I visited a firm that builds warehouse automation and sells it under its own name to factories and distribution halls. It wants a low-lift pallet truck that finds its own way between pick-up points, and that any worker can also lead on foot. It would take 500 a year. Its own fitters look after them in the field, so wearing parts must change with hand tools.

The load is a 1,200 x 800 mm pallet, entered from its short side. The two openings are 100 mm high and 227.5 mm wide, with a 145 mm block between them. It weighs up to 1,500 kg, with its centre 600 mm from the heel of the forks and up to 100 mm off the middle. It should be up within 6 s and travel at least 70 mm off the floor.

Laden speed is 4 km/h or more. Ramps are up to 5 m long: 5% laden, 14% empty. In automatic travel the truck may be 950 mm wide, 1,900 mm long and 1,650 mm high, and must turn within a radius of 1.75 m. It must weigh less than 400 kg, because it rides laden in a 2,000 kg goods lift.

The halls are dry. Stacks and floor markings move every week, so nothing at floor level can guide it; only the ceiling stays as it is. People walk in the same aisles, so ISO 3691-4 applies. It must run 4 h between charges, one person must be able to exchange a flat battery without tools, and a dead truck must be easy to push clear.

They can live with a works cost of about 9,000 euros at that volume. Processes and suppliers are up to us.

---

**1. Where 1,500 kg can stand in a 400 kg truck**

A counterbalanced truck with its front wheels at the fork heel has to balance 1,500 kg x 0.6 m = 900 kg m. At 400 kg, its own centre of mass would have to lie 2.25 m behind those wheels. So the forks get rollers near their tips, and the load stands between them and one drive wheel.

The wheelbase is 1,210 mm, with the fork heel 230 mm behind the steering axis. The rollers then carry 1,500 x 830 / 1,210 = 1,029 kg of the load and the front 471 kg. The single wheel in the middle can't resist tilting sideways, so with the load 100 mm off the middle one fork's rollers take 1,029 / 2 + 1,500 x 100 / 370 = 920 kg. The truck's own weight adds up to 60 kg there.

**2. One wheel that drives and steers**

Two fixed wheels with a motor each could steer by speed difference. They need two motors, reducers and brakes, and share the load badly on uneven floors. One steered drive wheel costs less.

- Load: even with the truck's whole 335 kg on it, the wheel carries 806 kg. The bought tyre, 210 x 94 mm, is rated for 1,000 kg.
- Traction: the laden truck on 5%, with 2% rolling drag, needs 1,835 x 9.81 x 0.07 x 0.105 = 132 N m. The 900 W motor and 24:1 reducer give 65 N m rated and 195 peak. Level running needs 38 N m, so only ramps and starts use the reserve.
- Steering at rest: 0.5 x 7,900 N x 0.094 m / 4 = 93 N m, against 110 N m rated from a 200 W gearmotor and a 17:71 gear pair. The pinion has its own two bearings, so the gearhead's shaft carries only torque.
- Cables: motor, encoder and brake leads rise through the hollow kingpin, 32 mm in bore. The motor's cores run loose above it and take up the 90 degrees of steering each way.

**3. Lifting both ends level from under 90 mm**

The lowered forks are 90 mm high, too low for a jack at the tips. One upright cylinder lifts the fork carriage off the chassis. A cross lever pushes two rods through the forks and swings the roller arms down. Lever, upper links and arms are all 150 mm long, so the forks rise level.

- Cylinder: load and carriage make about 15.7 kN. A 45 mm bore has 1,590 mm2, so this asks 9.9 MPa of a 14 MPa pack. A screw jack would also lift it, but needs its own overload clutch; here the relief valve does that.
- Push rods: each carries 5.05 kN x 150 / 34 = 22 kN, or 9.6 kN x 150 / 34 = 42 kN under the off-centre load with the truck's own share. The stud's 13 mm neck then sees 42,000 / 133 = 316 MPa. A uniform S355 bar of 25 x 28 mm and 904 mm length buckles near 90 kN; the tapered neck and the stud take something off that.
- The stud has threads of 1.5 and 2 mm pitch, so each turn changes the rod by 0.5 mm and levels a fork in place.
- The 85 mm rollers stand in windows, because their tops reach above the underside of the fork's plate. Two in tandem share each fork's load.

In mid stroke the carriage swings 150 x (1 - cos 18.5°) = 8 mm away from the tower. A guard sheet that slides straight up the tower's back covers the opening.

**4. Keeping the drive wheel on the floor at a ramp's foot**

Two castors 504 mm apart steady the single wheel. A rigid castor would lift it: on 14%, a castor 112 mm from the axle rises 16 mm. They are sprung and have 22 mm of travel. At the nose the ramp rises 0.14 x 315 = 44 mm, under a bumper whose lower edge is at 50.

**5. Finding the way by the ceiling, and stopping for people**

A camera looks up from a head on a post, 1.47 m above the floor and clear of the steering handle. A lidar on the same head, tilted 25 degrees, meets the floor about 3 m ahead.

A safety scanner in the nose guards first. The brake gives 8 N m x 24 / 0.105 m = 1,830 N, or 1.0 m/s2 laden. From 1.37 m/s the truck stops in 0.18 + 0.95 = 1.1 m, within a field of 1.5 m. Routes with ramps use 3 m.

With anything in the field, and whenever it runs forks first, it creeps at 0.1 m/s. The rubber edge round nose and flanks then has 22 mm to give, and the truck needs 12, or 17 laden down a 5% ramp.

**6. Leading it by hand, and pushing it dead**

A sprung handle on a turret steers by wire, so no linkage has to pass the battery. Rotary dampers slow its return. Its key also fits a switch in the tower's top that releases the brake from a small battery of its own, since a flat truck battery couldn't. Its eight cells hold 25.6 V x 0.6 Ah = 15 Wh, which keeps the 20 W brake open for about 45 min. The truck's battery keeps them charged.

**7. Four hours from a box that one person is to lift**

An estimated mean draw of 280 W takes 1,120 Wh in 4 h. Eight lithium iron phosphate cells hold 25.6 V x 60 Ah = 1,536 Wh. The box, about 16 kg, plugs in from above and is held by a sprung pin. A rib lets it in one way only.

**8. What the cost aim decides at 500 a year**

- Structure: laser-cut, bent and welded S235 and S355, without castings or press tools. Only the roller arms' tubes are S690.
- Red cover: thermoformed 3 mm ABS. An injection mould of that size would not pay.
- Moulded: only the small parts, such as handle shells, throttles and the head's cap. One throttle mould serves both hands.
- Turned: bearing housings, hub and pins. The steering's seats are bored after welding, in one set-up, to hold the gear centres.
- Bought: drive tyre, castor wheels, motors, reducers, power pack, scanner and safety controller.

**9. Order of assembly and service**

1. Weld the inner frame; ream its lift axes and bore the steering seats while they lie open. Weld the tower round it.
2. Fit guard, post, turret, cylinder, steering housing and the release switch with its battery.
3. Build the fork carriage with lever, rods and arms; pin it to the chassis.
4. Raise the complete wheel drive into its bearings, then fit the castors.
5. Mount battery well, electronics, power pack and charger.
6. Fit handle, cover, the head's camera, lidar and computer, scanner and bumper, then the battery. Level the forks and proof-load.

The tyre comes off its hub with eight screws. The power pack's filler and valves face a service window behind the cover.

**10. Check against the brief**

- Pallet openings: met. Forks are 90 mm high, with 27.5 mm free at the middle block and 30 mm outside.
- 1,500 kg, 100 mm off centre: not yet met, and to be tested. The roller arms' tubes are estimated at 290 MPa, and the studs' necks see 316. In S355 and C45 these margins would be too small: S355 yields at 355 MPa and normalised C45 near 305, so a fork could drop. The tubes are therefore S690, which yields at 690 / 290 = 2.4 times their stress, and the studs 42CrMo4, tempered to at least 650 MPa, or 650 / 316 = 2.1 times theirs. The rods' 16 mm pins see more: 42,000 x 49 / 8 / 402 = 640 MPa in bending, where 42CrMo4 bar thick enough for their 21 mm heads yields near 750. They must be made thicker, and the arm pins checked likewise. In fatigue the tubes' welds gain nothing from the stronger steel, and must be tested for it. Tipping is open too: the load's centre lies only 185 x 830 / 1,210 - 100 = 27 mm inside the line from drive wheel to rollers. Castor springs and curve speeds have to be worked out for that.
- Lift: met, 95 mm in 4.8 s, with the pallet 85 mm off the floor.
- Speed: met, 4.95 km/h.
- Ramps: torque is sufficient; grip when empty is to be tested. A sharp 14% crest rises 42 mm between the wheels and the lowered forks clear 35, so the controller raises them before every ramp on a route. When the truck is led by hand, the worker must raise them.
- Size: met. 842 mm wide, 1,474 high, and about 1,705 long over the upright handle.
- Turning radius: met, about 1.55 m over the bumper.
- Mass: met, 335 kg.
- Guidance by the ceiling alone: to be tested.
- ISO 3691-4: not yet met, and to be tested. Nothing senses people or pallets at the fork tips, so entering a pallet takes about 12 s at creep speed. Even creeping, a laden truck can crush someone against a rack: the fork side needs safety-rated detection that sees past a carried pallet and stops the truck. Its places and cost have to be worked out.
- 4 h running: to be tested. The estimated draw takes 73% of the battery.
- Battery exchange: not yet met for one person, though no tools are needed. The handle is 421 mm in from the bumper's side, where the NIOSH equation allows 23 x 250 / 421 = 13.7 kg at most. The 16 kg box must be lightened or split.
- Pushing a dead truck: not yet met, and to be tested. The release switch's own battery frees the brake even when the truck's is flat. But the steering, stuck when its motor is dead, needs a hand drive that has yet to be worked out.
- Wearing parts: hand tools suffice for drive tyre, rollers and castor wheels; access under a jacked truck is to be tested. For the lift's bushes, the cylinder's seals and the brake, the way has yet to be worked out. The castors have no height adjustment for a worn tyre. At a 14% ramp's foot the bumper's 5.9 mm of clearance is gone after 5.9 x 1,210 / 1,525 = 4.7 mm of wear, so the tyre must be changed sooner.
- Dry halls: met, with steel that is painted, blackened or plated.
- Works cost: not costed, so the 9,000 euros aren't shown; quotes for 500 a year must be added up before release. The single drive, sheet-steel structure, thermoformed cover and bought wheels serve it.

The model that follows still has a blind fork side and rod pins that are too thin, and can't be released with them. It also lacks the hand steering, which must be in before the first delivery.

design.py (build123d, millimetres) builds the pieces and their assembly, and ends with product, the parts list, where each made piece names the folder of its shop programs. Its other words: bodies: what moves as one, the first standing still; joins: how the copies of a body hold; joints: a tree, each at 0 in the pose drawn; stops: copies that meet at the end of a range; loops: pins that close a linkage; couples: gears, screws, belts and cables; followers: pushed along until they touch; rolls: how it runs on the floor; springs: their two ends; cables: drawn only; order: each copy with the way it comes from, and how far; show: about six seconds of the product at work; along: threaded on before the wire is fixed; carries: the load of its use; yearly: how many are made in a year; spec: the ratings, loads, sizes and flows of such a product; drives: what moves each axis; tools: tool points with their payload; unit: two parts of one bought reducer or screw. Part 1 of 6:

FILE: design.py
"""Autonomous low-lift pallet truck, 1,500 kg. The nose points to -y; the steering axis is the z axis. The forks stand raised."""
from functools import cache
from math import acos, asin, atan2, cos, degrees, hypot, radians, sin, tan

from build123d import *


# ---------------------------------------------------------------- main sizes
LENGTH, WIDTH = 1695, 842
FORK_FACE, FORK_LENGTH, FORK_WIDTH, FORK_DEPTH, FORK_TOP, FORK_X = 230, 1150, 170, 55, 90, 185
FORK_TIP = FORK_FACE + FORK_LENGTH
STROKE, WHEELBASE = 95, 1210
WHEEL_D, WHEEL_W, ROLLER_D, ROLLER_W, CASTOR_D, CASTOR_W = 210, 94, 85, 70, 74, 30
CASTOR_X, CASTOR_Y = 252, -87
CLEAR = {3: 3.4, 4: 4.5, 5: 5.5, 6: 6.6, 8: 9, 10: 11, 12: 13.5}  # clearance holes
SHAFT_FIT, SEAT_FIT, BUSH_FIT, PLUG_FIT = 0.01, 0.02, 0.06, 0.08  # interference on the diameter: k5 shafts, N7 seats (twice these from 50 across), bushes, spring pins and plastics
DOWEL_FIT = 0.03  # holes for stop pins are reamed so much under size
EDGE_BREAK = 0.3  # plates too long for the tumbler have their cut edges brushed off so far, by hand, before they are bent and welded
SIDES = (-1, 1)
UP, DOWN, AHEAD, ASTERN = (0, 0, 1), (0, 0, -1), (0, -1, 0), (0, 1, 0)


# ---------------------------------------------------------------- sketches and features that many pieces share
def polar(r, angle, centre=(0, 0)):
    return centre[0] + r * cos(radians(angle)), centre[1] + r * sin(radians(angle))


def ring_of(count, circle, start=0):
    return [polar(circle / 2, start + 360 * k / count) for k in range(count)]


def grid(xs, ys):
    return [(x, y) for x in xs for y in ys]


def both(half):
    """The corners of a symmetric outline, from those of its +x half."""
    return [*half, *((-p[0], *p[1:]) for p in reversed(half))]


def path_edges(corners, closed):
    """Lines through corners (x, y) or (x, y, radius), with an arc at each radius."""
    points, runs = [Vector(*c[:2]) for c in corners], []
    for k, (corner, p) in enumerate(zip(corners, points)):
        if len(corner) < 3 or not corner[2]:
            runs.append([p])
            continue
        a, b = (points[k - 1] - p).normalized(), (points[(k + 1) % len(points)] - p).normalized()
        half = radians(a.get_angle(b)) / 2
        runs.append([p + a * (corner[2] / tan(half)), p + (a + b).normalized() * (corner[2] / sin(half) - corner[2]), p + b * (corner[2] / tan(half))])
    edges = []
    for k, run in enumerate(runs):
        if len(run) == 3:
            edges.append(Edge.make_three_point_arc(*run))
        if (closed or k < len(runs) - 1) and (run[-1] - (ahead := runs[(k + 1) % len(runs)][0])).length > 1e-6:
            edges.append(Edge.make_line(run[-1], ahead))
    return edges


def outline(corners):
    """A face that looks up, inside corners (x, y) or (x, y, radius)."""
    if sum(a[0] * b[1] - b[0] * a[1] for a, b in zip(corners, [*corners[1:], corners[0]])) < 0:
        corners = corners[::-1]
    return Face(Wire(path_edges(corners, True)))


def pane(x0, x1, y0, y1, r=0):
    return outline([(x0, y0, r), (x1, y0, r), (x1, y1, r), (x0, y1, r)])


def disc(d, at=(0, 0)):
    return Face(Wire.make_circle(d / 2)).moved(Location(at))


def hull(*eyes):
    """The face stretched round eyes (x, y, radius), given counter-clockwise."""
    out = [degrees(atan2(b[1] - a[1], b[0] - a[0]) - acos((a[2] - b[2]) / hypot(b[0] - a[0], b[1] - a[1]))) for a, b in zip(eyes, [*eyes[1:], eyes[0]])]
    edges = []
    for k, (a, b) in enumerate(zip(eyes, [*eyes[1:], eyes[0]])):
        wrap = (out[k] - out[k - 1]) % 360
        edges.append(Edge.make_three_point_arc(*(polar(a[2], out[k] - wrap * f, a) for f in (1, 0.5, 0))))
        edges.append(Edge.make_line(polar(a[2], out[k], a), polar(b[2], out[k], b)))
    return Face(Wire(edges))


def beside(line, gap):
    """The line of corners (x, y, radius) moved to its left by gap."""
    points, out = [Vector(*c[:2]) for c in line], []
    ways = [(b - a).normalized() for a, b in zip(points, points[1:])]
    for corner, p, a, b in zip(line, points, [ways[0], *ways], [*ways, ways[-1]]):
        q = p + Vector(-(a + b).Y, (a + b).X) * (gap / (1 + a.dot(b)))
        out.append((q.X, q.Y, *([corner[2] - gap * (1 if a.cross(b).Z > 0 else -1)] if len(corner) > 2 else [])))
    return out


def strip(line, t):
    """The section of a bent sheet that lies to the left of the line."""
    return outline([*line, *beside(line, t)[::-1]])


def arc_slot(r, start, end, width, centre=(0, 0)):
    with BuildSketch() as slot:
        SlotArc(Edge.make_three_point_arc(*(polar(r, a, centre) for a in (start, (start + end) / 2, end))), width)
    return slot.sketch.face()


def stop_slot(r, start, end, pin, centre=(0, 0)):
    """An arc slot whose ends stop a pin at these two angles, and whose flanks stay 0.6 clear of it."""
    short = degrees(0.55 / r)
    return arc_slot(r, start + short, end - short, pin + 1.2, centre)


def half_section(steps):
    """The face to revolve about z, from corners (diameter, z) or (diameter, z, radius)."""
    return Plane.XZ * outline([(s[0] / 2, *s[1:]) for s in steps])


def gear_face(module, teeth):
    """Involute teeth of 20 degrees, the first on +x."""
    pitch, edges = module * teeth / 2, []
    base, root, tip = pitch * cos(radians(20)), pitch - 1.25 * module, pitch + module
    involute = lambda r: degrees(tan(acos(min(base / r, 1))) - acos(min(base / r, 1)))
    half = lambda r: 90 / teeth - degrees(BACKLASH / 2 / pitch) + involute(pitch) - involute(r)
    low = max(base, root)
    radii = (low, (low + tip) / 2, tip)
    for a in (360 * k / teeth for k in range(teeth)):
        for way in SIDES:
            edges.append(Edge.make_three_point_arc(*(polar(r, a + way * half(r)) for r in radii)))
            if low > root:
                edges.append(Edge.make_line(polar(root, a + way * half(low)), polar(low, a + way * half(low))))
        edges.append(Edge.make_line(polar(tip, a - half(tip)), polar(tip, a + half(tip))))
        edges.append(Edge.make_line(polar(root, a + half(low)), polar(root, a + 360 / teeth - half(low))))
    return Face(Wire(edges))


def holes(d, places):
    """Holes along z, right through the piece being built."""
    with Locations(*places):
        Hole(d / 2, LENGTH)


def drill(d, depth, mouths, way=DOWN, mode=Mode.SUBTRACT):
    """Holes of that depth, from their mouths along way."""
    with Locations(*(Plane(mouth, z_dir=way) for mouth in mouths)):
        Cylinder(d / 2, depth, align=(Align.CENTER, Align.CENTER, Align.MIN), mode=mode)


def boss(d, height, feet, way=UP):
    drill(d, height, feet, way, Mode.ADD)


def prism(face, start, end, plane=Plane.XY, mode=Mode.ADD):
    """The face, drawn on plane, extruded between two heights above that plane."""
    extrude(plane.offset(start) * face, end - start, dir=plane.z_dir, mode=mode)


def window(face, start=-1, end=30, plane=Plane.XY):
    prism(face, start, end, plane, Mode.SUBTRACT)


def corners_of(part):
    """Each edge, with the normals of the two faces that meet there."""
    normals = {}
    for face in part.faces():
        for edge in face.edges():
            normals.setdefault(edge, []).append(face.normal_at(edge @ 0.5))
    return [(edge, *pair) for edge, pair in normals.items() if len(pair) == 2]


def break_edges(part, t, size):
    """Chamfers the cut edges on both faces of a plate t thick; screw holes, 12 across at most."""
    if size:
        square = [edge for edge, a, b in corners_of(part) if a.get_angle(b) > 80]
        chamfer([e for e in square if (e.length > 40 if e.is_closed else abs(e.length - t) > 0.01)], size)


def at_z(z, places):
    return [(*p, z) for p in places]


# ---------------------------------------------------------------- places
def side(x):
    """For a plate drawn in (y, z), with its thickness from x toward +x."""
    return Plane.YZ.offset(x).location


def pair(x, t):
    """Two such plates, their inner faces at -x and +x."""
    return [side(-x - t), side(x)]


def across(y):
    """For a plate drawn in (x, z), with its thickness from y toward the nose."""
    return Plane.XZ.offset(-y).location


def aim(point, way):
    """For a round piece whose z points that way."""
    return Plane(point, z_dir=way).location


def swing(point, angle):
    """The frame of a link that is turned about x at point (y, z)."""
    return Pos(0, *point) * Rot(angle, 0, 0)


def within(frames, places):
    return [frame * place for frame in frames for place in places]


def spot(place, *point):
    return [round(v, 3) for v in (place * Pos(*point)).position]


def heading(place, *way):
    return [round(v, 5) for v in (place * Pos(*way)).position - place.position]


FLIP = Rot(0, 180, 0)

# ---------------------------------------------------------------- standard parts
KEYS = {3: 2.5, 4: 3, 5: 4, 6: 5, 8: 6, 10: 8, 12: 10}
CAP_HEADS = {3: 5.5, 4: 7, 5: 8.5, 6: 10, 8: 13, 10: 16, 12: 18}
BUTTON_HEADS = {3: (5.7, 2), 4: (7.6, 2.5), 5: (9.5, 3), 6: (10.5, 4), 8: (14, 5)}
PAN_HEADS = {2.9: (5.5, 2.4), 3.5: (6.6, 2.9)}
CLINCH_NUTS = {3: (4.2, 6.3, 1.5), 4: (5.4, 7.9, 2)}  # hole, outside, height
RIVET_NUTS = {4: (6, 9, 0.8, 8), 5: (7, 10, 1, 9)}  # hole, flange, its height, length when set
BEARINGS = {"6003": (17, 22.8, 35, 10), "6005": (25, 32, 47, 12), "6204": (20, 28.6, 47, 14), "3205": (25, 34, 52, 20.6),
            "61824": (120, 130, 150, 16)}  # bore, inner ring, outside, width


def hexagon(flats):
    return outline(ring_of(6, flats / cos(radians(30))))


def shank(d, length):
    lead = min(0.12 * d, 0.6)
    return [(0, -length), (d - 2 * lead, -length), (d, lead - length), (d, 0)]


@cache
def make_cap_screw(d, length):
    with BuildPart() as p:
        revolve(half_section([*shank(d, length), (CAP_HEADS[d], 0), (CAP_HEADS[d], 0.9 * d), (CAP_HEADS[d] - 0.2 * d, d), (0, d)]))
        window(hexagon(KEYS[d]), 0.45 * d, d)
    return p.part


@cache
def make_button_screw(d, length):
    head, key = BUTTON_HEADS[d]
    with BuildPart() as p:
        revolve(half_section([*shank(d, length), (head, 0), (head, 0.08 * d), (0.9 * head, 0.22 * d), (1.25 * key, 0.55 * d), (0, 0.55 * d)]))
        window(hexagon(key), 0.2 * d, d)
    return p.part


@cache
def make_tapping_screw(d, length):
    head, high = PAN_HEADS[d]
    with BuildPart() as p:
        revolve(half_section([(0, -length), (0.2 * d, -length), (d, 0.8 * d - length), (d, 0), (head, 0), (head, 0.58 * high), (0.66 * head, high), (0, high)]))
        for w, h in ((1.4, 0.35), (0.35, 1.4)):
            window(pane(-w, w, -h, h), 0.46 * high, high)
    return p.part


@cache
def make_set_screw(d, length):
    with BuildPart() as p:
        revolve(half_section([*shank(d, length), (0, 0)]))
        window(hexagon(d / 2), -0.6 * d, 0)
    return p.part


@cache
def make_dog_screw(d, length, dog):
    with BuildPart() as p:
        revolve(half_section([(0, -length), (dog, -length), (dog, d / 2 - length), (d - 1, d / 2 - length), (d, d / 2 + 0.5 - length), (d, 0), (0, 0)]))
        window(hexagon(d / 2), -0.6 * d, 0)
    return p.part


@cache
def make_nut(d, flats, high, collar=0):
    with BuildPart() as p:
        prism(hexagon(flats), 0, high)
        revolve(half_section([(0, 0), (flats, 0), (1.2 * flats, 0.08 * flats), (1.2 * flats, high - 0.08 * flats), (flats, high), (0, high)]), mode=Mode.INTERSECT)
        if collar:
            revolve(half_section([(0, high), (0.94 * flats, high), (0.8 * flats, high + collar), (0, high + collar)]))
        holes(d, [(0, 0)])
    return p.part


@cache
def make_slotted_nut(d, outside, face, high):
    with BuildPart() as p:
        revolve(half_section([(d, 0), (face, 0), (outside, 2), (outside, high), (d, high)]))
        with PolarLocations(outside / 2, 4):
            Box(4, 5, 3 * high, mode=Mode.SUBTRACT)
    return p.part


@cache
def make_clinch_nut(d):
    hole, outside, high = CLINCH_NUTS[d]
    with BuildPart() as p:
        revolve(half_section([(d, -0.9), (hole, -0.9), (hole, 0), (outside, 0), (outside, high), (d, high)]))
    return p.part


@cache
def make_rivet_nut(d):
    hole, flange, high, length = RIVET_NUTS[d]
    with BuildPart() as p:
        revolve(half_section([(d + 0.4, high), (flange, high), (flange, 0), (hole + BUSH_FIT, 0), (hole + BUSH_FIT, -length), (d, -length), (d, -3), (d + 0.4, -3)]))
    return p.part


@cache
def make_ring(bore, outside, high):
    """Bushes, washers, bearing rings and seals."""
    with BuildPart() as p:
        prism(disc(outside), 0, high)
        holes(bore, [(0, 0)])
    return p.part


def make_bush(bore, seat, length):
    return make_ring(bore, seat + BUSH_FIT, length)


def make_spring_pin(d, length):
    return make_dowel(d + PLUG_FIT, length)


def make_inner_ring(size):
    bore, ring, _, width = BEARINGS[size]
    return make_ring(bore, ring, width)


def make_outer_ring(size):
    _, ring, outside, width = BEARINGS[size]
    return make_ring(ring + 0.1, outside, width)


@cache
def make_dowel(d, length):
    with BuildPart() as p:
        prism(disc(d), 0, length)
        chamfer(p.edges().filter_by(GeomType.CIRCLE), min(0.1 * d, 0.8))
    return p.part


@cache
def make_e_clip(groove, outside, t):
    with BuildPart() as p:
        prism(disc(outside), 0, t)
        holes(groove, [(0, 0)])
        window(pane(0, outside, -0.43 * groove, 0.43 * groove))
    return p.part


@cache
def make_circlip(groove, outside, t):
    with BuildPart() as p:
        prism(disc(outside), 0, t)
        holes(groove, [(0, 0)])
        window(pane(0, outside, -1, 1))
    return p.part


@cache
def make_hex_spacer(d, flats, high):
    """A threaded spacer with its stud toward -z."""
    with BuildPart() as p:
        prism(hexagon(flats), 0, high)
        boss(d, 5, [(0, 0, 0)], DOWN)
        drill(d, high - 2, [(0, 0, high)])
    return p.part


# ---------------------------------------------------------------- lift linkage, sized with the forks down
LINK, CRANK = 150, 34  # lever, upper links and roller arms are equally long, so the forks rise level
SWING = degrees(asin(STROKE / 2 / LINK))
PIN_B, PIN_H = (198, 88), (198, 402)  # on the carriage: lever, upper link
PIN_A, PIN_G = [(y - LINK * cos(radians(SWING)), z + STROKE / 2) for y, z in (PIN_B, PIN_H)]  # on the chassis
ARM_Z = 40
ARM_DROP = degrees(asin((ARM_Z + STROKE - ROLLER_D / 2) / LINK))
PIN_D = (WHEELBASE - LINK * cos(radians(ARM_DROP)), ARM_Z)  # roller arm in the fork
PIN_C = polar(CRANK, SWING - 90, (PIN_B[0], PIN_B[1] + STROKE))  # the push rod's ends, raised
PIN_F = polar(CRANK, 90 - ARM_DROP, (PIN_D[0], ARM_Z + STROKE))
ROD_LENGTH, ROD_SLOPE = hypot(PIN_F[0] - PIN_C[0], PIN_F[1] - PIN_C[1]), degrees(atan2(PIN_F[1] - PIN_C[1], PIN_F[0] - PIN_C[0]))
EYE_T, CHEEK_T, CHEEK_GAP = 25, 10, 27  # every joint: one bushed eye between two cheeks
GRIP = CHEEK_GAP + 2 * CHEEK_T
PIN_D20, PIN_D16, BUSH_20, BUSH_16 = 20, 16, 23, 18
RAM_Y, RAM_FOOT, RAM_CLOSED, RAM_LUG_X, RAM_LUG_T = 150, 332, 200, 34, 12

# ---------------------------------------------------------------- chassis weldment
TOWER_X, TOWER_TOP_X, TOWER_TOP, SHOULDER_Z, TOWER_FRONT, TOWER_BACK, TOWER_T, TOWER_R = 354, 200, 690, 362, 48, 214, 10, 54
SKIRT_LOW, DECK_Z, DECK_T, NOSE_Y, NOSE_T, NOSE_RELIEF = 45, 160, 10, -200, 6, 5
TOWER_LINE = both([(TOWER_X, SKIRT_LOW), (TOWER_X, SHOULDER_Z, TOWER_R), (TOWER_TOP_X, TOWER_TOP, TOWER_R)])
SKIRT_LINE = both([(TOWER_X, TOWER_FRONT), (TOWER_X, -132, 22), (170, NOSE_Y, 120)])[::-1]
NOSE_LINE = both([(208, TOWER_FRONT - 1.5), (148.5, NOSE_Y, 52)])[::-1]
SHOULDER_SLOPE = degrees(atan2(TOWER_X - TOWER_TOP_X, TOWER_TOP - SHOULDER_Z))
BRIDGE_Z, BRIDGE_T = 287, 20
BRIDGE_TOP, POST_X = BRIDGE_Z + BRIDGE_T, FORK_X - EYE_T / 2
WELL_X, WELL_FRONT, WELL_BACK, WELL_FLOOR, WELL_TOP, WELL_T = 131, -31, 106, 395, 684, 3
WELL_FEET = grid((-149, 149), (-8, 26))
MAST_Y, MAST_D, MAST_WALL = 158, 76.1, 3
MAST_SCREWS = grid((-46, 46), (MAST_Y - 35, MAST_Y + 35))
PACK_X, PANEL_BOLT_Z, PANEL_T = 262, 205, 3
SILL_Z, SILL_SCREWS, HANGER_T = 220, (-30, 30), 8  # power pack and charger hang on the sills of the service windows
RATING_PLATE, RATING_PLATE_T = (100, 80), 1
CASTOR_SCREWS = ring_of(6, 66)
INLET, INLET_SCREWS, EARTH, BACK_T = (-130, 165), grid((-18, 18), (0,)), (-70, 640), 6  # the mains inlet lies in the tower's top, clear of the load
RELEASE = (130, 165)  # the key switch that releases the brake, across the mast from it
RELEASE_PACK, RELEASE_PACK_SCREWS = (85, 600), grid((0,), (-38, 38))  # that switch's own battery, on the inside of the tower's back
GUARD_STUDS, GUARD_STUD_D, GUARD_SPARE = grid((-258, 258), (150, 300)), 7.1, 1  # the finger guard slides on four clinch standoffs, drawn with the forks down
RIB_X, RIB_W, RIB_T, RIB_PLAY = 95, 20, 8, 3  # a rib on the battery's back lets it into its well one way only
STOP_PLATE_D, STOP_PLATE_T = 56, 3  # the stop buttons clamp 6 at most, so each sits in a thin plate under its guard
TURRET_Y, STAND_X, STAND_FRONT, STAND_BACK, STAND_TOP, STAND_T = -115, 85, -164, -40, 618, 6
GEAR_MODULE, GEAR_TEETH, PINION_TEETH, BACKLASH = 2.5, 71, 17, 0.15
PINION_Y = -GEAR_MODULE * (GEAR_TEETH + PINION_TEETH) / 2
STEER_SCREWS, GEARMOTOR_SCREWS = ring_of(6, 120), ring_of(4, 70, 45)
STEER_SEAT, PINION_SEAT = 100, 58  # H7, bored in one set-up after welding: they hold the gears' centres
STOP_R = 76
STEER_STOPS = [polar(STOP_R, 90 + s * 104) for s in SIDES]  # screw heads meet 3 degrees past the steering's range
HOME_SWITCH, LIFT_SWITCH, HOME_FACE, LIFT_FACE = (0, STOP_R + 4), (100, 129), 284.5, 247.5  # set 1.5 over the gear's stop screw, and 2 over the raised torque tube
BUMPER_Z, BUMPER_END, EDGE_H, EDGE_DEPTH, EDGE_WALL, RAIL_H, RAIL_T, RAIL_R = 66, 188, 32, 38, 3, 30, 8, 128
RAIL_X, RAIL_Y = WIDTH / 2 - EDGE_DEPTH, FORK_TIP - LENGTH + EDGE_DEPTH  # the rail's outer face
STAY_X, STAY_YS, TAB_REACH, TAB_TOP = 148, (-80, 165), 11, 69
EDGE_LEAD, SKIRT_HOLE = (100, 59), 14  # the bumper's lead goes in under the right side stay
HOOD_SCREWS, HOOD_TOP = grid((-72, 72), (120, 141)), 149
SCANNER_D, SCANNER_H, SCANNER_PLAY = 80, 86, 2
UNIT_Y, UNIT_PLACES = -95, ((1, 395), (-1, 470), (-1, 385), (1, 505), (-1, 335))  # inverter, steering drive, contactor, horn, fuse box: flank and height
UNIT_SCREWS = [tuple(grid((-y, y), zs)) for y, zs in ((40, (-68, 68)), (36, (-46, 46)), (36, (0,)), (30, (0,)), (42, (0,)))]
CONTROLLER_Z, CONTROLLER_W, CONTROLLER_H = 385, 130, 120
CONTROLLER_SCREWS = grid((-60, 60), (-55, 55))
SAFETY_Z, SAFETY_SCREWS = 570, grid((-55, 55), (-26, 26))  # the safety controller, above the board


def shoulder(s, y, z):
    """The frame on the tower's sloping shoulder, z outward."""
    return Pos(s * (TOWER_X - (z - SHOULDER_Z) * tan(radians(SHOULDER_SLOPE))), y, z) * Rot(0, s * (90 - SHOULDER_SLOPE), 0)


def skirt_corner(s):
    """The frame on the skirt in front of a castor, z outward."""
    (x0, y0, _), (x1, y1, _) = SKIRT_LINE[-2], SKIRT_LINE[-3]
    return aim((s * (x0 + 0.36 * (x1 - x0)), y0 + 0.36 * (y1 - y0), 88), (s * (y0 - y1), x1 - x0, 0))


def pierce(d, depth, frames):
    for frame in frames:
        drill(d, depth + 1, [spot(frame, 0, 0, 1)], heading(frame, *DOWN))


STOP_BUTTONS = [shoulder(s, 104, 618) for s in SIDES]
LAMPS = [Pos(s * TOWER_X, 147, 285) * Rot(0, s * 90, 0) for s in SIDES]


def tower_inside(gap=0):
    return outline(beside(TOWER_LINE, TOWER_T + gap))


@cache
def make_tower(brushed=EDGE_BREAK):
    with BuildPart() as p:
        prism(strip(TOWER_LINE, TOWER_T), -TOWER_BACK, -TOWER_FRONT, Plane.XZ)
        window(pane(-WELL_X - 1.5, WELL_X + 1.5, 0, WELL_BACK + 1.5, 3), TOWER_TOP - 20, TOWER_TOP + 1)
        window(Pos(RIB_X, 0) * pane(-RIB_W / 2 - RIB_PLAY, RIB_W / 2 + RIB_PLAY, TOWER_FRONT, WELL_BACK + 6, 3), TOWER_TOP - 20, TOWER_TOP + 1)
        window(Pos(*INLET) * pane(-13.7, 13.7, -15.7, 15.7, 2), TOWER_TOP - 20, TOWER_TOP + 1)
        drill(3, TOWER_T, [(INLET[0] + x, INLET[1] + y, TOWER_TOP) for x, y in INLET_SCREWS])
        drill(19.3, TOWER_T, [(*RELEASE, TOWER_TOP)])
        drill(CLEAR[10], TOWER_T, at_z(TOWER_TOP, MAST_SCREWS))
        drill(50, TOWER_T, [(0, MAST_Y, TOWER_TOP)])  # cables to the head
        drill(SKIRT_HOLE, TOWER_T, [(-TOWER_X, *EDGE_LEAD)], (1, 0, 0))
        pierce(STOP_PLATE_D, TOWER_T + 1, STOP_BUTTONS)
        pierce(16.3, TOWER_T + 1, LAMPS)
        pierce(18, TOWER_T + 1, [shoulder(s, 146, 412) for s in SIDES])  # for crane hooks
        break_edges(p.part, TOWER_T, brushed)
    return p.part


@cache
def make_rating_plate():
    w, h = (v / 2 for v in RATING_PLATE)
    with BuildPart() as p:
        prism(pane(-w, w, -h, h, 4), 0, RATING_PLATE_T)
    return p.part


def make_stop_plate():  # 22 mm control device, IEC 60947-5-1
    return make_ring(22.3, STOP_PLATE_D - 0.4, STOP_PLATE_T)


@cache
def make_tower_back(brushed=EDGE_BREAK):
    with BuildPart() as p:
        prism(tower_inside(), 0, BACK_T)
        holes(5, [EARTH])  # left bare of paint
        holes(5, [(RELEASE_PACK[0] + x, RELEASE_PACK[1] + z) for x, z in RELEASE_PACK_SCREWS])
        window(outline(both([(243, 0), (243, 402, 10), (217, 412, 10), (217, 512, 10), (202, 543, 4)])))  # the carriage works through it
        r = GUARD_STUD_D / 2 + 0.25
        for x, z in GUARD_STUDS:
            window(hull((x, z - GUARD_SPARE + 0.25, r), (x, z + STROKE + GUARD_SPARE - 0.25, r)))
        break_edges(p.part, BACK_T, brushed)
    return p.part


@cache
def make_bulkhead(brushed=EDGE_BREAK):
    with BuildPart() as p:
        prism(tower_inside(), 0, TOWER_T)
        prism(outline([(211, DECK_Z - DECK_T), (360, DECK_Z - DECK_T), (360, 700), (WELL_X + 4, 700), (WELL_X + 4, 650), (POST_X + EYE_T, 650), (POST_X + EYE_T, 180),
                       (211, 180)]), 0, TOWER_T, mode=Mode.INTERSECT)
        window(outline([(190, 318), (214, 318, 8), (214, SILL_Z, 4), (311, SILL_Z, 4), (311, 300, 8), (328, 312, 8), (328, 358, 15), (210, 608), (190, 608)]))  # service window
        holes(6, COVER_SCREWS[1:])
        holes(CLEAR[8], [(PACK_X, PANEL_BOLT_Z)])
        drill(6, 14, [(PACK_X + x, SILL_Z, TOWER_T / 2) for x in SILL_SCREWS], AHEAD)
        break_edges(p.part, TOWER_T, brushed)
    return p.part


@cache
def make_side_panel():
    """Shuts the service window under the cover's hem."""
    with BuildPart() as p:
        prism(pane(209.5, TOWER_X - TOWER_T, DECK_Z + 4, COVER_HEM - 0.5, 3), 0, PANEL_T)
        holes(CLEAR[8], [(PACK_X, PANEL_BOLT_Z)])
    return p.part


@cache
def make_pivot_post(brushed=EDGE_BREAK):  # above the bridge it leaves the reamer its way to the ram's lugs
    front = PIN_A[0] - 20
    with BuildPart() as p:
        prism(outline([(front, PIN_A[1] - 21, 20), (80, PIN_A[1] - 21, 20), (150, 270, 20), (150, BRIDGE_TOP + 2), (126, BRIDGE_TOP + 12, 15), (84, 450, 60), (72, 650), (front, 650)]), 0, EYE_T)
        holes(BUSH_20, [PIN_A, PIN_G])
        break_edges(p.part, EYE_T, brushed)
    return p.part


@cache
def make_bridge(brushed=EDGE_BREAK):
    with BuildPart() as p:
        prism(outline(both([(135, -172, 30), (POST_X, -20, 30), (POST_X, 150), (125, 184, 20)])), 0, BRIDGE_T)
        holes(STEER_SEAT, [(0, 0)])
        holes(10, [*STEER_SCREWS, *STEER_STOPS])
        holes(PINION_SEAT, [(0, PINION_Y)])
        holes(CLEAR[5], [(x, y + PINION_Y) for x, y in GEARMOTOR_SCREWS])
        holes(8, WELL_FEET)
        holes(12, [HOME_SWITCH, LIFT_SWITCH])
        break_edges(p.part, BRIDGE_T, brushed)
    return p.part


@cache
def make_ram_lug():
    with BuildPart() as p:
        prism(outline([(RAM_Y - 32, BRIDGE_TOP), (RAM_Y + 28, BRIDGE_TOP), (RAM_Y + 21, RAM_FOOT + 20, 18), (RAM_Y - 21, RAM_FOOT + 20, 18)]), 0, RAM_LUG_T)
        holes(PIN_D20, [(RAM_Y, RAM_FOOT)])
    return p.part


@cache
def make_deck(brushed=EDGE_BREAK):
    with BuildPart() as p:
        prism(outline(SKIRT_LINE), 0, DECK_T)
        window(outline(both([(211, TOWER_FRONT + 1), (211, 28, 3), (188, 28, 3), (139, NOSE_Y + 22, 40)])))
        for s in SIDES:
            holes(44, [(s * CASTOR_X, CASTOR_Y)])
            holes(CLEAR[6], [(s * CASTOR_X + x, CASTOR_Y + y) for x, y in CASTOR_SCREWS])
        break_edges(p.part, DECK_T, brushed)
    return p.part


@cache
def make_skirt(brushed=EDGE_BREAK):
    with BuildPart() as p:
        prism(strip(SKIRT_LINE, TOWER_T), SKIRT_LOW, DECK_Z - DECK_T)
        drill(6, TOWER_T, [(x, NOSE_Y, z) for x, z in HOOD_SCREWS], ASTERN)
        half = SCANNER_D / 2 + SCANNER_PLAY  # the scanner's back stands in this notch; with the hood off it is the hatch to brake and encoder
        window(pane(-half, half, HOOD_TOP - SCANNER_H - SCANNER_PLAY, DECK_Z + 10, 6), -NOSE_Y - TOWER_T - 1, 1 - NOSE_Y, Plane.XZ)
        pierce(8, TOWER_T + 1, [skirt_corner(s) for s in SIDES])  # blanked by screws
        break_edges(p.part, TOWER_T, brushed)
    return p.part


@cache
def make_nose_wall(brushed=EDGE_BREAK):
    with BuildPart() as p:
        prism(strip(NOSE_LINE, NOSE_T), DECK_Z, 282)
        chamfer(p.edges().group_by(Axis.Z)[0].sort_by(Axis.Y)[-2:], NOSE_RELIEF)  # the raised lever passes under these corners
        break_edges(p.part, NOSE_T, brushed)
    return p.part


@cache
def make_stand(brushed=EDGE_BREAK):
    """Carries the turret above, and the drives on its walls, which cool them"""
    with BuildPart() as p:
        prism(strip(both([(STAND_X, STAND_BACK), (STAND_X, STAND_FRONT, 14)])[::-1], STAND_T), BRIDGE_TOP, STAND_TOP)
        for (s, z), screws in zip(UNIT_PLACES, UNIT_SCREWS):
            drill(5, STAND_T, [(s * STAND_X, UNIT_Y + a, z + b) for a, b in screws], (-s, 0, 0))
        drill(3, STAND_T, [(x, STAND_FRONT, CONTROLLER_Z + z) for x, z in CONTROLLER_SCREWS], ASTERN)
        drill(5, STAND_T, [(x, STAND_FRONT, SAFETY_Z + z) for x, z in SAFETY_SCREWS], ASTERN)
        window(pane(-42, 42, 478, 518, 15), -STAND_FRONT - 10, -STAND_FRONT + 1, Plane.XZ)  # cable ways
        window(pane(-120, -70, 530, 562, 15), -STAND_X - 1, STAND_X + 1, Plane.YZ)
        break_edges(p.part, STAND_T, brushed)
    return p.part


TURRET_STOP_R, PEG_D, PEG_L = 51, 16, 33
DETENT, DETENT_THREAD = polar(52, 205), 12  # a spring plunger: its drag of 0.9 N m holds the tiller anywhere, and straight ahead it drops into a dimple


@cache
def make_stand_top():
    with BuildPart() as p:
        prism(pane(-STAND_X, STAND_X, STAND_FRONT - TURRET_Y, STAND_BACK - TURRET_Y, 14), 0, 10)
        holes(34, [(0, 0)])
        holes(CLEAR[6], CASTOR_SCREWS)
        holes(DETENT_THREAD, [DETENT])
        window(stop_slot(TURRET_STOP_R, 0, 180, PEG_D))  # ends the tiller's swivel
    return p.part


# ---------------------------------------------------------------- bumper: a stiff rail, and a safety edge all along it that trips after 4 and gives 22 more
STAY_T, STAY_GAP, STAY_HOLE = 6, 1, 11  # the wide holes take up the scatter of both weldments
EDGE_STRIP = 6  # the switching strip fills so much of the edge's nose; the hollow behind it is 26 deep
TABS = [*(Pos(s * STAY_X, NOSE_Y, 0) * Rot(0, 0, -90) for s in SIDES), *(Pos(s * TOWER_X, y, 0) * Rot(0, 0, 90 - 90 * s) for s in SIDES for y in STAY_YS)]


def rail_line(end=BUMPER_END):
    return both([(RAIL_X, end), (RAIL_X, RAIL_Y, RAIL_R)])[::-1]


@cache
def make_bumper_tab():
    with BuildPart() as p:
        prism(outline([(0, -16), (20, -16, 8), (20, 16, 8), (0, 16)]), 0, 10)
        holes(8, [(TAB_REACH, 0)])
    return p.part


@cache
def make_bumper_rail(brushed=EDGE_BREAK):
    with BuildPart() as p:
        prism(strip(rail_line(), RAIL_T), BUMPER_Z - RAIL_H / 2, BUMPER_Z + RAIL_H / 2)
        drill(6, RAIL_T, [(-RAIL_X, *EDGE_LEAD)], (1, 0, 0))
        break_edges(p.part, RAIL_T, brushed)
    return p.part


@cache
def make_safety_edge():
    with BuildPart() as p:
        for inset, nose, mode in ((0, EDGE_DEPTH, Mode.ADD), (EDGE_WALL, EDGE_DEPTH - EDGE_WALL - EDGE_STRIP, Mode.SUBTRACT)):
            r, end = EDGE_H / 2 - inset, BUMPER_END - inset
            section = outline([(inset, -r), (nose, -r, r), (nose, r, r), (inset, r)])
            sweep(Plane((-RAIL_X, end, 0), x_dir=(-1, 0, 0), z_dir=AHEAD) * section, Wire(path_edges(rail_line(end), False)), mode=mode)
    return p.part


@cache
def make_front_stay():
    with BuildPart() as p:
        prism(pane(STAY_GAP, NOSE_Y - RAIL_Y - RAIL_T, -20, 20), 0, STAY_T)
        holes(STAY_HOLE, [(TAB_REACH, 0)])
    return p.part


@cache
def make_side_stay():
    half = (STAY_YS[1] - STAY_YS[0]) / 2
    with BuildPart() as p:
        prism(pane(STAY_GAP, RAIL_X - RAIL_T - TOWER_X, -half - 23, half + 23), 0, STAY_T)
        holes(STAY_HOLE, grid((TAB_REACH,), (-half, half)))
    return p.part


# ---------------------------------------------------------------- red cover, thermoformed toward the nose
COVER_T, COVER_HEM, COVER_DRAFT = 3, 270, 1.5
COVER_NOSE, COVER_KNEE, COVER_BROW = -207, 470, -62  # the front face: upright to the knee, then leaning back to the brow
LEDGE_Z, LEDGE_X, LEDGE_Y, HORN_X = 638, 108, -203, 98
WING_CREASE, WING_TOP_X, FLANGE_TOP = 322, 185, 298
TURRET_NOTCH, BATTERY_NOTCH = 62, 133
ROOF = Plane((0, TOWER_FRONT, TOWER_TOP), x_dir=(1, 0, 0), z_dir=(0, -sin(radians(COVER_DRAFT)), cos(radians(COVER_DRAFT))))
COVER_FLANK = Plane((214, TOWER_FRONT, COVER_HEM), z_dir=(1, -0.24, 0.04))
ROOF_SCREWS = grid((-146, 146), (-14, -48))
COVER_SCREWS = grid((-321, 321), (283,))


def cut_off(point, outward, inset):
    """Takes away all that lies beyond a plane, which is moved in by inset."""
    split(bisect_by=Plane(point, z_dir=outward).offset(-inset), keep=Keep.BOTTOM)


def edges_between(part, first, second):
    """The edges that a face of the first kind shares with one of the second."""
    others = [e for f in part.faces() if second(f) for e in f.edges()]
    return [e for f in part.faces() if first(f) for e in f.edges() if any(e.is_same(o) for o in others)]


def looks(way, least=0.98):
    return lambda face: face.normal_at().dot(Vector(way).normalized()) > least


def creases(part, low, high):
    """The hollow edges between two heights."""
    return [edge for edge, a, b in corners_of(part) if low < edge.center().Z < high and a.get_angle(b) > 3 and part.is_inside(edge @ 0.5 + (a - b).normalized() * 0.3)]


def cover_nose(inset):
    """The nose with its two horns and the turret's ledge."""
    back, low = TOWER_FRONT + 40, COVER_HEM - 40
    with BuildPart() as ledge:
        prism(outline(both([(LEDGE_X + 34 - inset, back), (LEDGE_X - 7 - inset, LEDGE_Y + 6 + inset, 42 - inset)])), 400, LEDGE_Z + 10)
        cut_off((0, WELL_FRONT, LEDGE_Z), ROOF.z_dir, inset)
        fillet([e for e in ledge.faces().sort_by(Axis.Z)[-1].edges() if e.center().Y < back - 1], 11 - inset)
    with BuildPart() as nose:
        prism(outline([(back, low), (back, 760), *beside([(COVER_BROW + 46, 760), (COVER_NOSE + 1, COVER_KNEE, 330), (COVER_NOSE, low)], inset)]), -260, 260, Plane.YZ)
        for s in SIDES:
            cut_off((s * COVER_FLANK.origin.X, *tuple(COVER_FLANK.origin)[1:]), (s * COVER_FLANK.z_dir.X, *tuple(COVER_FLANK.z_dir)[1:]), inset)
        fillet(edges_between(nose.part, lambda f: abs(f.normal_at().X) > 0.9, lambda f: f.normal_at().Y < -0.5), 58 - inset)
        cut_off(ROOF.origin, ROOF.z_dir, inset)
        cut_off((0, back, low), (0, -0.06, -1), 0)
        window(outline(both([(HORN_X - 3 + inset, back + 1), (HORN_X + 4 + inset, -180)])), LEDGE_Z - 8 - inset, 770)
        tops = [e for f in nose.faces() if looks(ROOF.z_dir)(f) and f.center().Z > LEDGE_Z for e in f.edges() if e.center().Y < back - 1]
        fillet(tops + edges_between(nose.part, lambda f: abs(f.normal_at().X) > 0.99 and abs(f.center().X) < 110, lambda f: f.normal_at().Y < -0.5), 11 - inset)
        add(ledge.part)
        fillet(creases(nose.part, 440, TOWER_TOP), 6 + inset)
    return nose.part


def cove(face, flank, r, inset):
    """The room in front of the wing's face, with a cove where that meets the nose's flank."""
    crease = face.intersect(flank)
    along = face.z_dir.cross(flank.z_dir)
    frame = Plane(crease.position, x_dir=along.cross(face.z_dir), z_dir=along)
    open_angle = 180.5 - face.z_dir.get_angle(flank.z_dir)
    line = beside([(300, 0), (0, 0, r), polar(r / tan(radians(open_angle / 2)) + 1, -open_angle)], -inset)
    return extrude(frame * outline([*line, (-200, line[-1][1]), (-200, -300), (300, -300)]), 900, both=True, mode=Mode.PRIVATE)


def cover_wing(inset):
    """The wing on the +x side: it follows the tower's shoulder, and slopes forward to the nose."""
    slope = Vector(TOWER_TOP - SHOULDER_Z, 0, TOWER_X - WING_TOP_X).normalized()
    shoulder, face = Vector(TOWER_X - 1, TOWER_FRONT, SHOULDER_Z), Vector(slope.X * 0.2, -1, slope.Z * 0.2)
    with BuildPart() as wing:
        prism(pane(150, 380, -40, TOWER_FRONT + 40), COVER_HEM, TOWER_TOP + 100)
        cut_off(shoulder, slope + Vector(0, -0.06, 0), inset)
        cut_off(shoulder, (1, -0.03, 0), inset)
        fillet(edges_between(wing.part, looks(slope), looks((1, 0, 0))), 56 - inset)
        add(cove(Plane(shoulder + Vector(0, -16, 0), z_dir=face), COVER_FLANK, 30, inset), mode=Mode.SUBTRACT)
        cut_off((0, TOWER_FRONT - COVER_T, FLANGE_TOP), (0, -0.55, -1), inset)
        fillet(edges_between(wing.part, looks((0, -0.55, -1)), lambda f: f.normal_at().X > 0.97), 12 - inset)
        fillet(edges_between(wing.part, looks(face), lambda f: f.normal_at().X > 0.8 or f.normal_at().Z < -0.8), 8 - inset)
        cut_off((0, TOWER_FRONT, TOWER_TOP - 4), ROOF.z_dir, inset)
    return wing.part


@cache
def cover_body(inset):
    """The solid that the cover's outside (inset 0) or inside (inset COVER_T) bounds."""
    with BuildPart() as body:
        add(cover_nose(inset))
        add([cover_wing(inset), cover_wing(inset).mirror(Plane.YZ)])
        extrude(Plane.XZ.offset(-TOWER_FRONT - 40) * pane(-TOWER_X - 20, TOWER_X + 20, COVER_HEM - 40, WING_CREASE - 8 - inset), 40 + COVER_T - inset, taper=3)  # the flange
        fillet([e for e in creases(body.part, COVER_HEM - 20, WING_CREASE + 14) if abs(e.center().X) < 230], 5 + inset)
    return body.part


def cover_opening():
    """What is routed out of the top, for the battery and the turret."""
    return outline(both([(BATTERY_NOTCH, TOWER_FRONT + 30), (BATTERY_NOTCH, WELL_FRONT - 8, 11), (TURRET_NOTCH, WELL_FRONT - 8),
                         (TURRET_NOTCH, TURRET_Y - TURRET_NOTCH, TURRET_NOTCH - 1)]))


@cache
def make_cover():
    with BuildPart() as p:
        add(cover_body(0))
        add(cover_body(COVER_T), mode=Mode.SUBTRACT)
        prism(pane(-TOWER_X + 1, TOWER_X - 1, -300, TOWER_FRONT - 0.1), COVER_HEM, 700, mode=Mode.INTERSECT)
        window(cover_opening(), 600, 700)
        drill(8, 10, [(x, TOWER_FRONT - 6, z) for x, z in COVER_SCREWS], ASTERN)  # wide holes let the plastic grow
        drill(7, 8, [ROOF.from_local_coords((*q, 1)) for q in ROOF_SCREWS], -ROOF.z_dir)
    return p.part


FASCIA_SCREWS, FASCIA_Y, ROOF_TAB_T = [(s * x, z) for s in SIDES for x, z in ((78, 676), (70, 657))], WELL_FRONT - 6, 5


@cache
def make_roof_strip():
    with BuildPart() as p:
        prism(pane(-14, 14, WELL_FRONT - TOWER_FRONT - 2, -0.5, 4), 0, 2)
        holes(CLEAR[5], [(0, y) for _, y in ROOF_SCREWS[:2]])
    return p.part


@cache
def make_fascia():
    """Closes the step behind the turret."""
    with BuildPart() as p:
        prism(strip([(WELL_FRONT - 68, LEDGE_Z), (FASCIA_Y, LEDGE_Z, 4), (FASCIA_Y, TOWER_TOP - 2)], 2), -92, 92, Plane.YZ)
        drill(134, 4, [(0, TURRET_Y, LEDGE_Z + 3)])
        drill(CLEAR[6], 2, [(x, FASCIA_Y, z) for x, z in FASCIA_SCREWS], AHEAD)
    return p.part


@cache
def make_fascia_bar():
    with BuildPart() as p:
        prism(pane(-90, 90, LEDGE_Z + 9, WELL_TOP, 3), 0, WELL_FRONT - FASCIA_Y)
        holes(6, FASCIA_SCREWS)
    return p.part


# ---------------------------------------------------------------- battery well and battery
BATTERY_X, BATTERY_Y, BATTERY_T, BATTERY_TOP = WELL_X - 5, (WELL_BACK - WELL_FRONT) / 2 - 5, 2, 702
BATTERY, FLOOR_T, PLUG_EAR = Pos(0, (WELL_FRONT + WELL_BACK) / 2, 0), 5, 5.5
SOCKET_X, SOCKET_SCREWS, PLUG_SCREWS = -70, grid((-28, 28), (0,)), grid((0,), (-22, 22))
CELLS, CELL_T, CELL_W, CELL_H, CELL_Z, POLE_Y = 8, 29, 108, 225, WELL_FLOOR + 32, 40
SEPARATOR_T, LINER_T, SHELF_T = 0.5, 1.5, 4  # no can touches its neighbour or the case
STACK = BATTERY * Pos(0, BATTERY_T + LINER_T + CELL_W / 2 - BATTERY_Y, 0)  # leaves a channel behind the cells for the leads
CELL_XS = [(k - (CELLS - 1) / 2) * (CELL_T + SEPARATOR_T) for k in range(CELLS)]
POLE_TOP = CELL_Z + CELL_H + 6
BUS_BARS = [((a + b) / 2, POLE_Y * (-1) ** k) for k, (a, b) in enumerate(zip(CELL_XS, CELL_XS[1:]))]
LID_SCREWS = grid((-1, 1), (-35, 35))
HANDLE_X, HANDLE_D, HANDLE_HIGH, HANDLE_R = 82, 14, 42, 22
BMS_SCREWS = grid((-55, 55), (-24, 24))
END_PAD, BACK_PAD, BACK_STRIP = (100, 205, 9), (164, 205, 18), (14, 130, 18)  # width, height, free thickness; the case squeezes them to 6.25 and 13.5
BACK_PAD_X, BACK_STRIP_XS = 38, (-108, SOCKET_X)  # the strips back the first two cells, between the leads
RIB_Z, RIB_L = WELL_FLOOR + 15, 60

LATCH_PIN, LATCH_THREAD, LATCH_STROKE, LATCH_TAB_T = 6, 22, 9, 8  # an index plunger over the battery's lid
LATCH_X, LATCH_Y, LATCH_Z = -85, WELL_BACK - 1.5 + LATCH_THREAD, BATTERY_TOP + BATTERY_T + 0.5 + LATCH_PIN / 2


@cache
def make_well():
    with BuildPart() as p:
        prism(strip(both([(WELL_X, WELL_BACK), (WELL_X, WELL_FRONT, 6)])[::-1], WELL_T), WELL_FLOOR - 9, WELL_TOP)
        drill(8, WELL_T, [(x, WELL_FRONT, z) for x, z in FASCIA_SCREWS], ASTERN)  # room for the screws' tips
    return p.part


@cache
def make_well_back():
    with BuildPart() as p:
        prism(pane(WELL_T - WELL_X, WELL_X - WELL_T, WELL_FLOOR, WELL_TOP), 0, WELL_T)
        window(Pos(RIB_X, 0) * pane(-RIB_W / 2 - RIB_PLAY, RIB_W / 2 + RIB_PLAY, RIB_Z - RIB_PLAY, WELL_TOP + 10, 3))
    return p.part


@cache
def make_well_stool(brushed=EDGE_BREAK):
    leg = WELL_X - WELL_T
    with BuildPart() as p:
        prism(strip(both([(159, BRIDGE_TOP + WELL_T), (leg, BRIDGE_TOP + WELL_T, 3), (leg, WELL_FLOOR, 6)]), WELL_T), -WELL_BACK, -WELL_FRONT - 6, Plane.XZ)
        window(pane(40, 120, 300, 335), -170, 170, Plane.YZ)  # the feet pass in front of the tower
        drill(CLEAR[8], WELL_T, at_z(BRIDGE_TOP + WELL_T, WELL_FEET))
        window(BATTERY * pane(SOCKET_X - 20.5, SOCKET_X + 20.5, -12.5, 12.5, 3), WELL_FLOOR - 5, WELL_FLOOR + 1)
        drill(CLINCH_NUTS[4][0], WELL_T, [spot(BATTERY, SOCKET_X + x, y, WELL_FLOOR) for x, y in SOCKET_SCREWS])
        break_edges(p.part, WELL_T, brushed)
    return p.part


@cache
def make_roof_tab():
    with BuildPart() as p:
        prism(pane(-15, 15, -62, -4), 0, ROOF_TAB_T)
        holes(5, [(0, y) for _, y in ROOF_SCREWS[:2]])
    return p.part


@cache
def make_battery_socket():
    with BuildPart() as p:
        prism(pane(-35, 35, -14, 14, 4), -WELL_T - 4, -WELL_T)
        prism(pane(-20, 20, -12, 12, 3), -22, 18)
        chamfer(p.edges().group_by(Axis.Z)[-1], 2.5)  # draws the battery into line
        holes(CLEAR[4], SOCKET_SCREWS)
    return p.part


@cache
def make_battery_plug():
    with BuildPart() as p:
        prism(pane(-24, 24, -16, 16, 4), 0, 22)
        prism(pane(-14, 14, -28, 28, 4), 0, PLUG_EAR)
        window(pane(-20.3, 20.3, -12.3, 12.3, 3), 0, 18.5 - FLOOR_T)
        holes(CLEAR[4], PLUG_SCREWS)
    return p.part


@cache
def make_battery_case(brushed=EDGE_BREAK):
    with BuildPart() as p:
        prism(strip(both([(BATTERY_X, BATTERY_Y), (BATTERY_X, -BATTERY_Y, 4)])[::-1], BATTERY_T), WELL_FLOOR + FLOOR_T, BATTERY_TOP - BATTERY_T)
        for s, y in LID_SCREWS:
            drill(CLINCH_NUTS[4][0], BATTERY_T, [(s * BATTERY_X, y, BATTERY_TOP - 10)], (-s, 0, 0))
        break_edges(p.part, BATTERY_T, brushed)
    return p.part


@cache
def make_battery_back(brushed=EDGE_BREAK):
    with BuildPart() as p:
        prism(pane(BATTERY_T - BATTERY_X, BATTERY_X - BATTERY_T, WELL_FLOOR + FLOOR_T, BATTERY_TOP - BATTERY_T), 0, BATTERY_T)
        break_edges(p.part, BATTERY_T, brushed)
    return p.part


@cache
def make_battery_rib():
    w = RIB_W / 2
    with BuildPart() as p:
        prism(outline(both([(w - 4, RIB_Z), (w, RIB_Z + 10), (w, RIB_Z + RIB_L - 10), (w - 4, RIB_Z + RIB_L)])), 0, RIB_T)
    return p.part


@cache
def make_latch_tab():
    low = TOWER_TOP - LATCH_Z
    with BuildPart() as p:
        prism(outline(both([(13, low), (13, 13, 13)])), 0, LATCH_TAB_T)
        holes(12, [(0, 0)])
    return p.part


@cache
def make_latch():
    with BuildPart() as p:
        prism(disc(12), -LATCH_THREAD, 0)
        prism(hexagon(14), 0, 6)
        holes(LATCH_PIN + 0.1, [(0, 0)])
    return p.part


@cache
def make_latch_pin():
    tip = -LATCH_THREAD - LATCH_STROKE
    with BuildPart() as p:
        revolve(half_section([(0, tip), (LATCH_PIN - 1, tip), (LATCH_PIN, tip + 0.5), (LATCH_PIN, 6), (14, 6), (14, 15), (25, 20), (25, 26, 3), (0, 26)]))
    return p.part


@cache
def make_battery_floor():
    with BuildPart() as p:
        prism(pane(-BATTERY_X, BATTERY_X, -BATTERY_Y, BATTERY_Y, 4), 0, FLOOR_T)
        window(pane(SOCKET_X - 34, SOCKET_X + 34, -13, 13, 3))
        holes(4, [(SOCKET_X + x, y) for x, y in PLUG_SCREWS])
    return p.part


@cache
def make_battery_lid():
    x = BATTERY_X + BATTERY_T + 0.3
    with BuildPart() as p:
        prism(strip(both([(x, BATTERY_TOP - 14), (x, BATTERY_TOP + 2, 4)]), BATTERY_T), -BATTERY_Y, BATTERY_Y, Plane.XZ)
        for s, y in LID_SCREWS:
            drill(CLEAR[4], BATTERY_T, [(s * x, y, BATTERY_TOP - 10)], (-s, 0, 0))
        drill(CLEAR[6], BATTERY_T, at_z(BATTERY_TOP + 2, grid((-HANDLE_X, HANDLE_X), (0,))))
        drill(CLEAR[3], BATTERY_T, at_z(BATTERY_TOP + 2, BMS_SCREWS))
    return p.part


@cache
def make_battery_handle():
    with BuildPart() as p:
        sweep(Pos(HANDLE_X, 0) * disc(HANDLE_D), Plane.XZ * Wire(path_edges(both([(HANDLE_X, 0), (HANDLE_X, HANDLE_HIGH, HANDLE_R)]), False)))
        drill(6, 11, at_z(0, grid((-HANDLE_X, HANDLE_X), (0,))), UP)
    return p.part


@cache
def make_cell_pad():
    with BuildPart() as p:
        prism(pane(3 - BATTERY_X, BATTERY_X - 3, 3 - BATTERY_Y, BATTERY_Y - 3, 3), 0, CELL_Z - SHELF_T - WELL_FLOOR - FLOOR_T)
        window(pane(SOCKET_X - 36, SOCKET_X + 36, -32, 80, 5))
    return p.part


@cache
def make_cell_shelf():  # carries the whole stack, and bridges the plug
    with BuildPart() as p:
        prism(pane(4 - BATTERY_X, BATTERY_X - 4, -CELL_W / 2, CELL_W / 2 - 8, 3), CELL_Z - SHELF_T, CELL_Z)
    return p.part


@cache
def make_cell_separator():
    with BuildPart() as p:
        prism(pane(-CELL_W / 2, CELL_W / 2, CELL_Z, CELL_Z + CELL_H, 3), 0, SEPARATOR_T)
    return p.part


@cache
def make_cell_liner():  # covers the front wall from the shelf to above the poles
    with BuildPart() as p:
        prism(pane(5 - BATTERY_X, BATTERY_X - 5, CELL_Z - SHELF_T, POLE_TOP + 20, 3), 0, LINER_T)
    return p.part


@cache
def make_side_pad(width, high, t):
    """Foam between cells and case, drawn at its free thickness."""
    with BuildPart() as p:
        prism(pane(-width / 2, width / 2, CELL_Z + 10, CELL_Z + 10 + high, 5), 0, t)
    return p.part


@cache
def make_hold_down_pad():  # the lid and the management unit squeeze it by 3
    with BuildPart() as p:
        prism(outline(both([(96, CELL_Z + CELL_H), (96, BATTERY_TOP + 3), (65, BATTERY_TOP + 3), (65, BATTERY_TOP - 13)])), 0, 25)
    return p.part


@cache
def make_cell():
    with BuildPart() as p:
        prism(pane(-CELL_T / 2, CELL_T / 2, -CELL_W / 2, CELL_W / 2, 3), 0, CELL_H)
        boss(16, 6, at_z(CELL_H, grid((0,), (-POLE_Y, POLE_Y))))
        drill(5, 9, at_z(CELL_H + 6, grid((0,), (-POLE_Y, POLE_Y))))
    return p.part


@cache
def make_bus_bar():
    half = (CELL_XS[1] - CELL_XS[0]) / 2
    with BuildPart() as p:
        prism(pane(-half - 9, half + 9, -9, 9, 4), 0, 2)
        holes(CLEAR[5], grid((-half, half), (0,)))
        holes(2, [(0, 0)])  # its sense lead is soldered in
    return p.part


@cache
def make_cable_lug():
    with BuildPart() as p:
        prism(hull((0, 0, 6.5), (0, 14, 4.5)), 0, 2)
        boss(8.5, 14, [(0, 10, 4.25)], ASTERN)
        holes(5.3, [(0, 0)])
    return p.part


@cache
def make_bms():
    with BuildPart() as p:
        prism(pane(-62, 62, -30, 30, 3), -16, 0)
        drill(3, 8, at_z(0, BMS_SCREWS))
    return p.part


# ---------------------------------------------------------------- steering
YOKE_Z, YOKE_T, GEAR_T, GEAR_BORE = 240, 15, 20, 70
GEAR_Z = YOKE_Z + YOKE_T
GEAR_SCREWS = ring_of(6, 130)[1:]
CONES, CUPS = (279, 327), (283.5, 327)  # taper roller bearings 32010, back to back
CONE_W, CUP_W, NILOS_T = 20, 15.5, 0.3
KINGPIN_TOP, KINGPIN_BORE = 362, 32
PINION_Z, PINION_T, PINION_BEARINGS = 256, 21, (283, 303)  # two bearings 6005 take the tooth force, so the gearhead's shaft carries only torque
PINION_COLLAR, PINION_GROOVE, PINION_TOP, CIRCLIP = 31, PINION_BEARINGS[1] + BEARINGS["6005"][3], 319, (23.9, 30, 1.2)  # circlip DIN 471, 25: groove, outside, thickness
GEARMOTOR_Z, GEARMOTOR_PILOT, GEARMOTOR_SHOULDER, GEARMOTOR_SHAFT, GEARMOTOR_SHAFT_L = BRIDGE_TOP + 16, 50, 17, 14, 35
KEY_W, KEYWAY = 5, 9.3  # key 5 x 5, DIN 6885
MESH = Rot(0, 0, -90)  # a tooth of the gear points at the pinion


@cache
def make_steering_housing():
    low, high, seat, spigot = CUPS[0] - 2.5, CUPS[1] + CUP_W + 2.5, 80 - 2 * SEAT_FIT, STEER_SEAT - 0.03
    with BuildPart() as p:
        revolve(half_section([(81, low), (98, low), (spigot, low + 1), (spigot, BRIDGE_TOP), (138, BRIDGE_TOP), (138, BRIDGE_TOP + 12), (100, BRIDGE_TOP + 12), (100, high - 1),
                              (98, high), (81, high),
                              (seat, high - 0.5), (seat, CUPS[1]), (72, CUPS[1]), (72, CUPS[0] + CUP_W), (seat, CUPS[0] + CUP_W), (seat, low + 0.5)]))
        holes(CLEAR[10], STEER_SCREWS)
    return p.part


@cache
def make_kingpin():
    seat, seat_end = 50 + 2 * SHAFT_FIT, CONES[1] + CONE_W - 2
    with BuildPart() as p:
        revolve(half_section([(KINGPIN_BORE + 4, YOKE_Z), (58, YOKE_Z), (60, YOKE_Z + 1), (60, GEAR_Z), (GEAR_BORE - 0.06, GEAR_Z),
                              (GEAR_BORE - 0.06, GEAR_Z + GEAR_T - 1), (68, GEAR_Z + GEAR_T), (60, GEAR_Z + GEAR_T), (60, CONES[0] - NILOS_T),
                              (seat, CONES[0] - NILOS_T), (seat, seat_end), (50, seat_end + 0.5), (50, KINGPIN_TOP - 1), (48, KINGPIN_TOP), (KINGPIN_BORE + 4, KINGPIN_TOP),
                              (KINGPIN_BORE, KINGPIN_TOP - 2), (KINGPIN_BORE, YOKE_Z + 2)]))
    return p.part


@cache
def make_nilos_ring():
    """Keeps the grease in: clamped on the cone, its lip runs on the cup."""
    lip = CONE_W - CUP_W - 0.02
    with BuildPart() as p:
        revolve(half_section([(50.1, 0), (66, 0), (76, lip), (76.9, lip), (66.3, -NILOS_T), (50.1, -NILOS_T)]))
    return p.part


@cache
def make_yoke_plate():
    with BuildPart() as p:
        prism(hull((0, 0, 80), (LEG_X + LEG_T - 2, -68, 10), (LEG_X + LEG_T - 2, 68, 10)), 0, YOKE_T)
        holes(60.4, [(0, 0)])
        holes(CLEAR[8], GEAR_SCREWS)
    return p.part


@cache
def make_steering_gear():
    with BuildPart() as p:
        prism(gear_face(GEAR_MODULE, GEAR_TEETH), 0, GEAR_T)
        holes(GEAR_BORE, [(0, 0)])
        holes(8, [(-STOP_R, 0), *((-y, x) for x, y in GEAR_SCREWS)])
    return p.part


@cache
def make_pinion_housing():
    """Its spigot stands in the bridge, and the gearhead's pilot in its top."""
    (low, upper), seat, spigot, top = PINION_BEARINGS, BEARINGS["6005"][2] - SEAT_FIT, PINION_SEAT - 0.03, GEARMOTOR_Z
    shoulder = low + BEARINGS["6005"][3]
    with BuildPart() as p:
        revolve(half_section([(48, low), (PINION_SEAT - 2, low), (spigot, low + 1), (spigot, BRIDGE_TOP), (80, BRIDGE_TOP), (80, top - 0.5), (79, top), (GEARMOTOR_PILOT + 1, top),
                              (GEARMOTOR_PILOT, top - 0.5), (GEARMOTOR_PILOT, PINION_GROOVE + 2), (seat, PINION_GROOVE + 0.5), (seat, upper), (41, upper), (41, shoulder),
                              (seat, shoulder), (seat, low + 0.5)]))
        holes(CLEAR[5], GEARMOTOR_SCREWS)
    return p.part
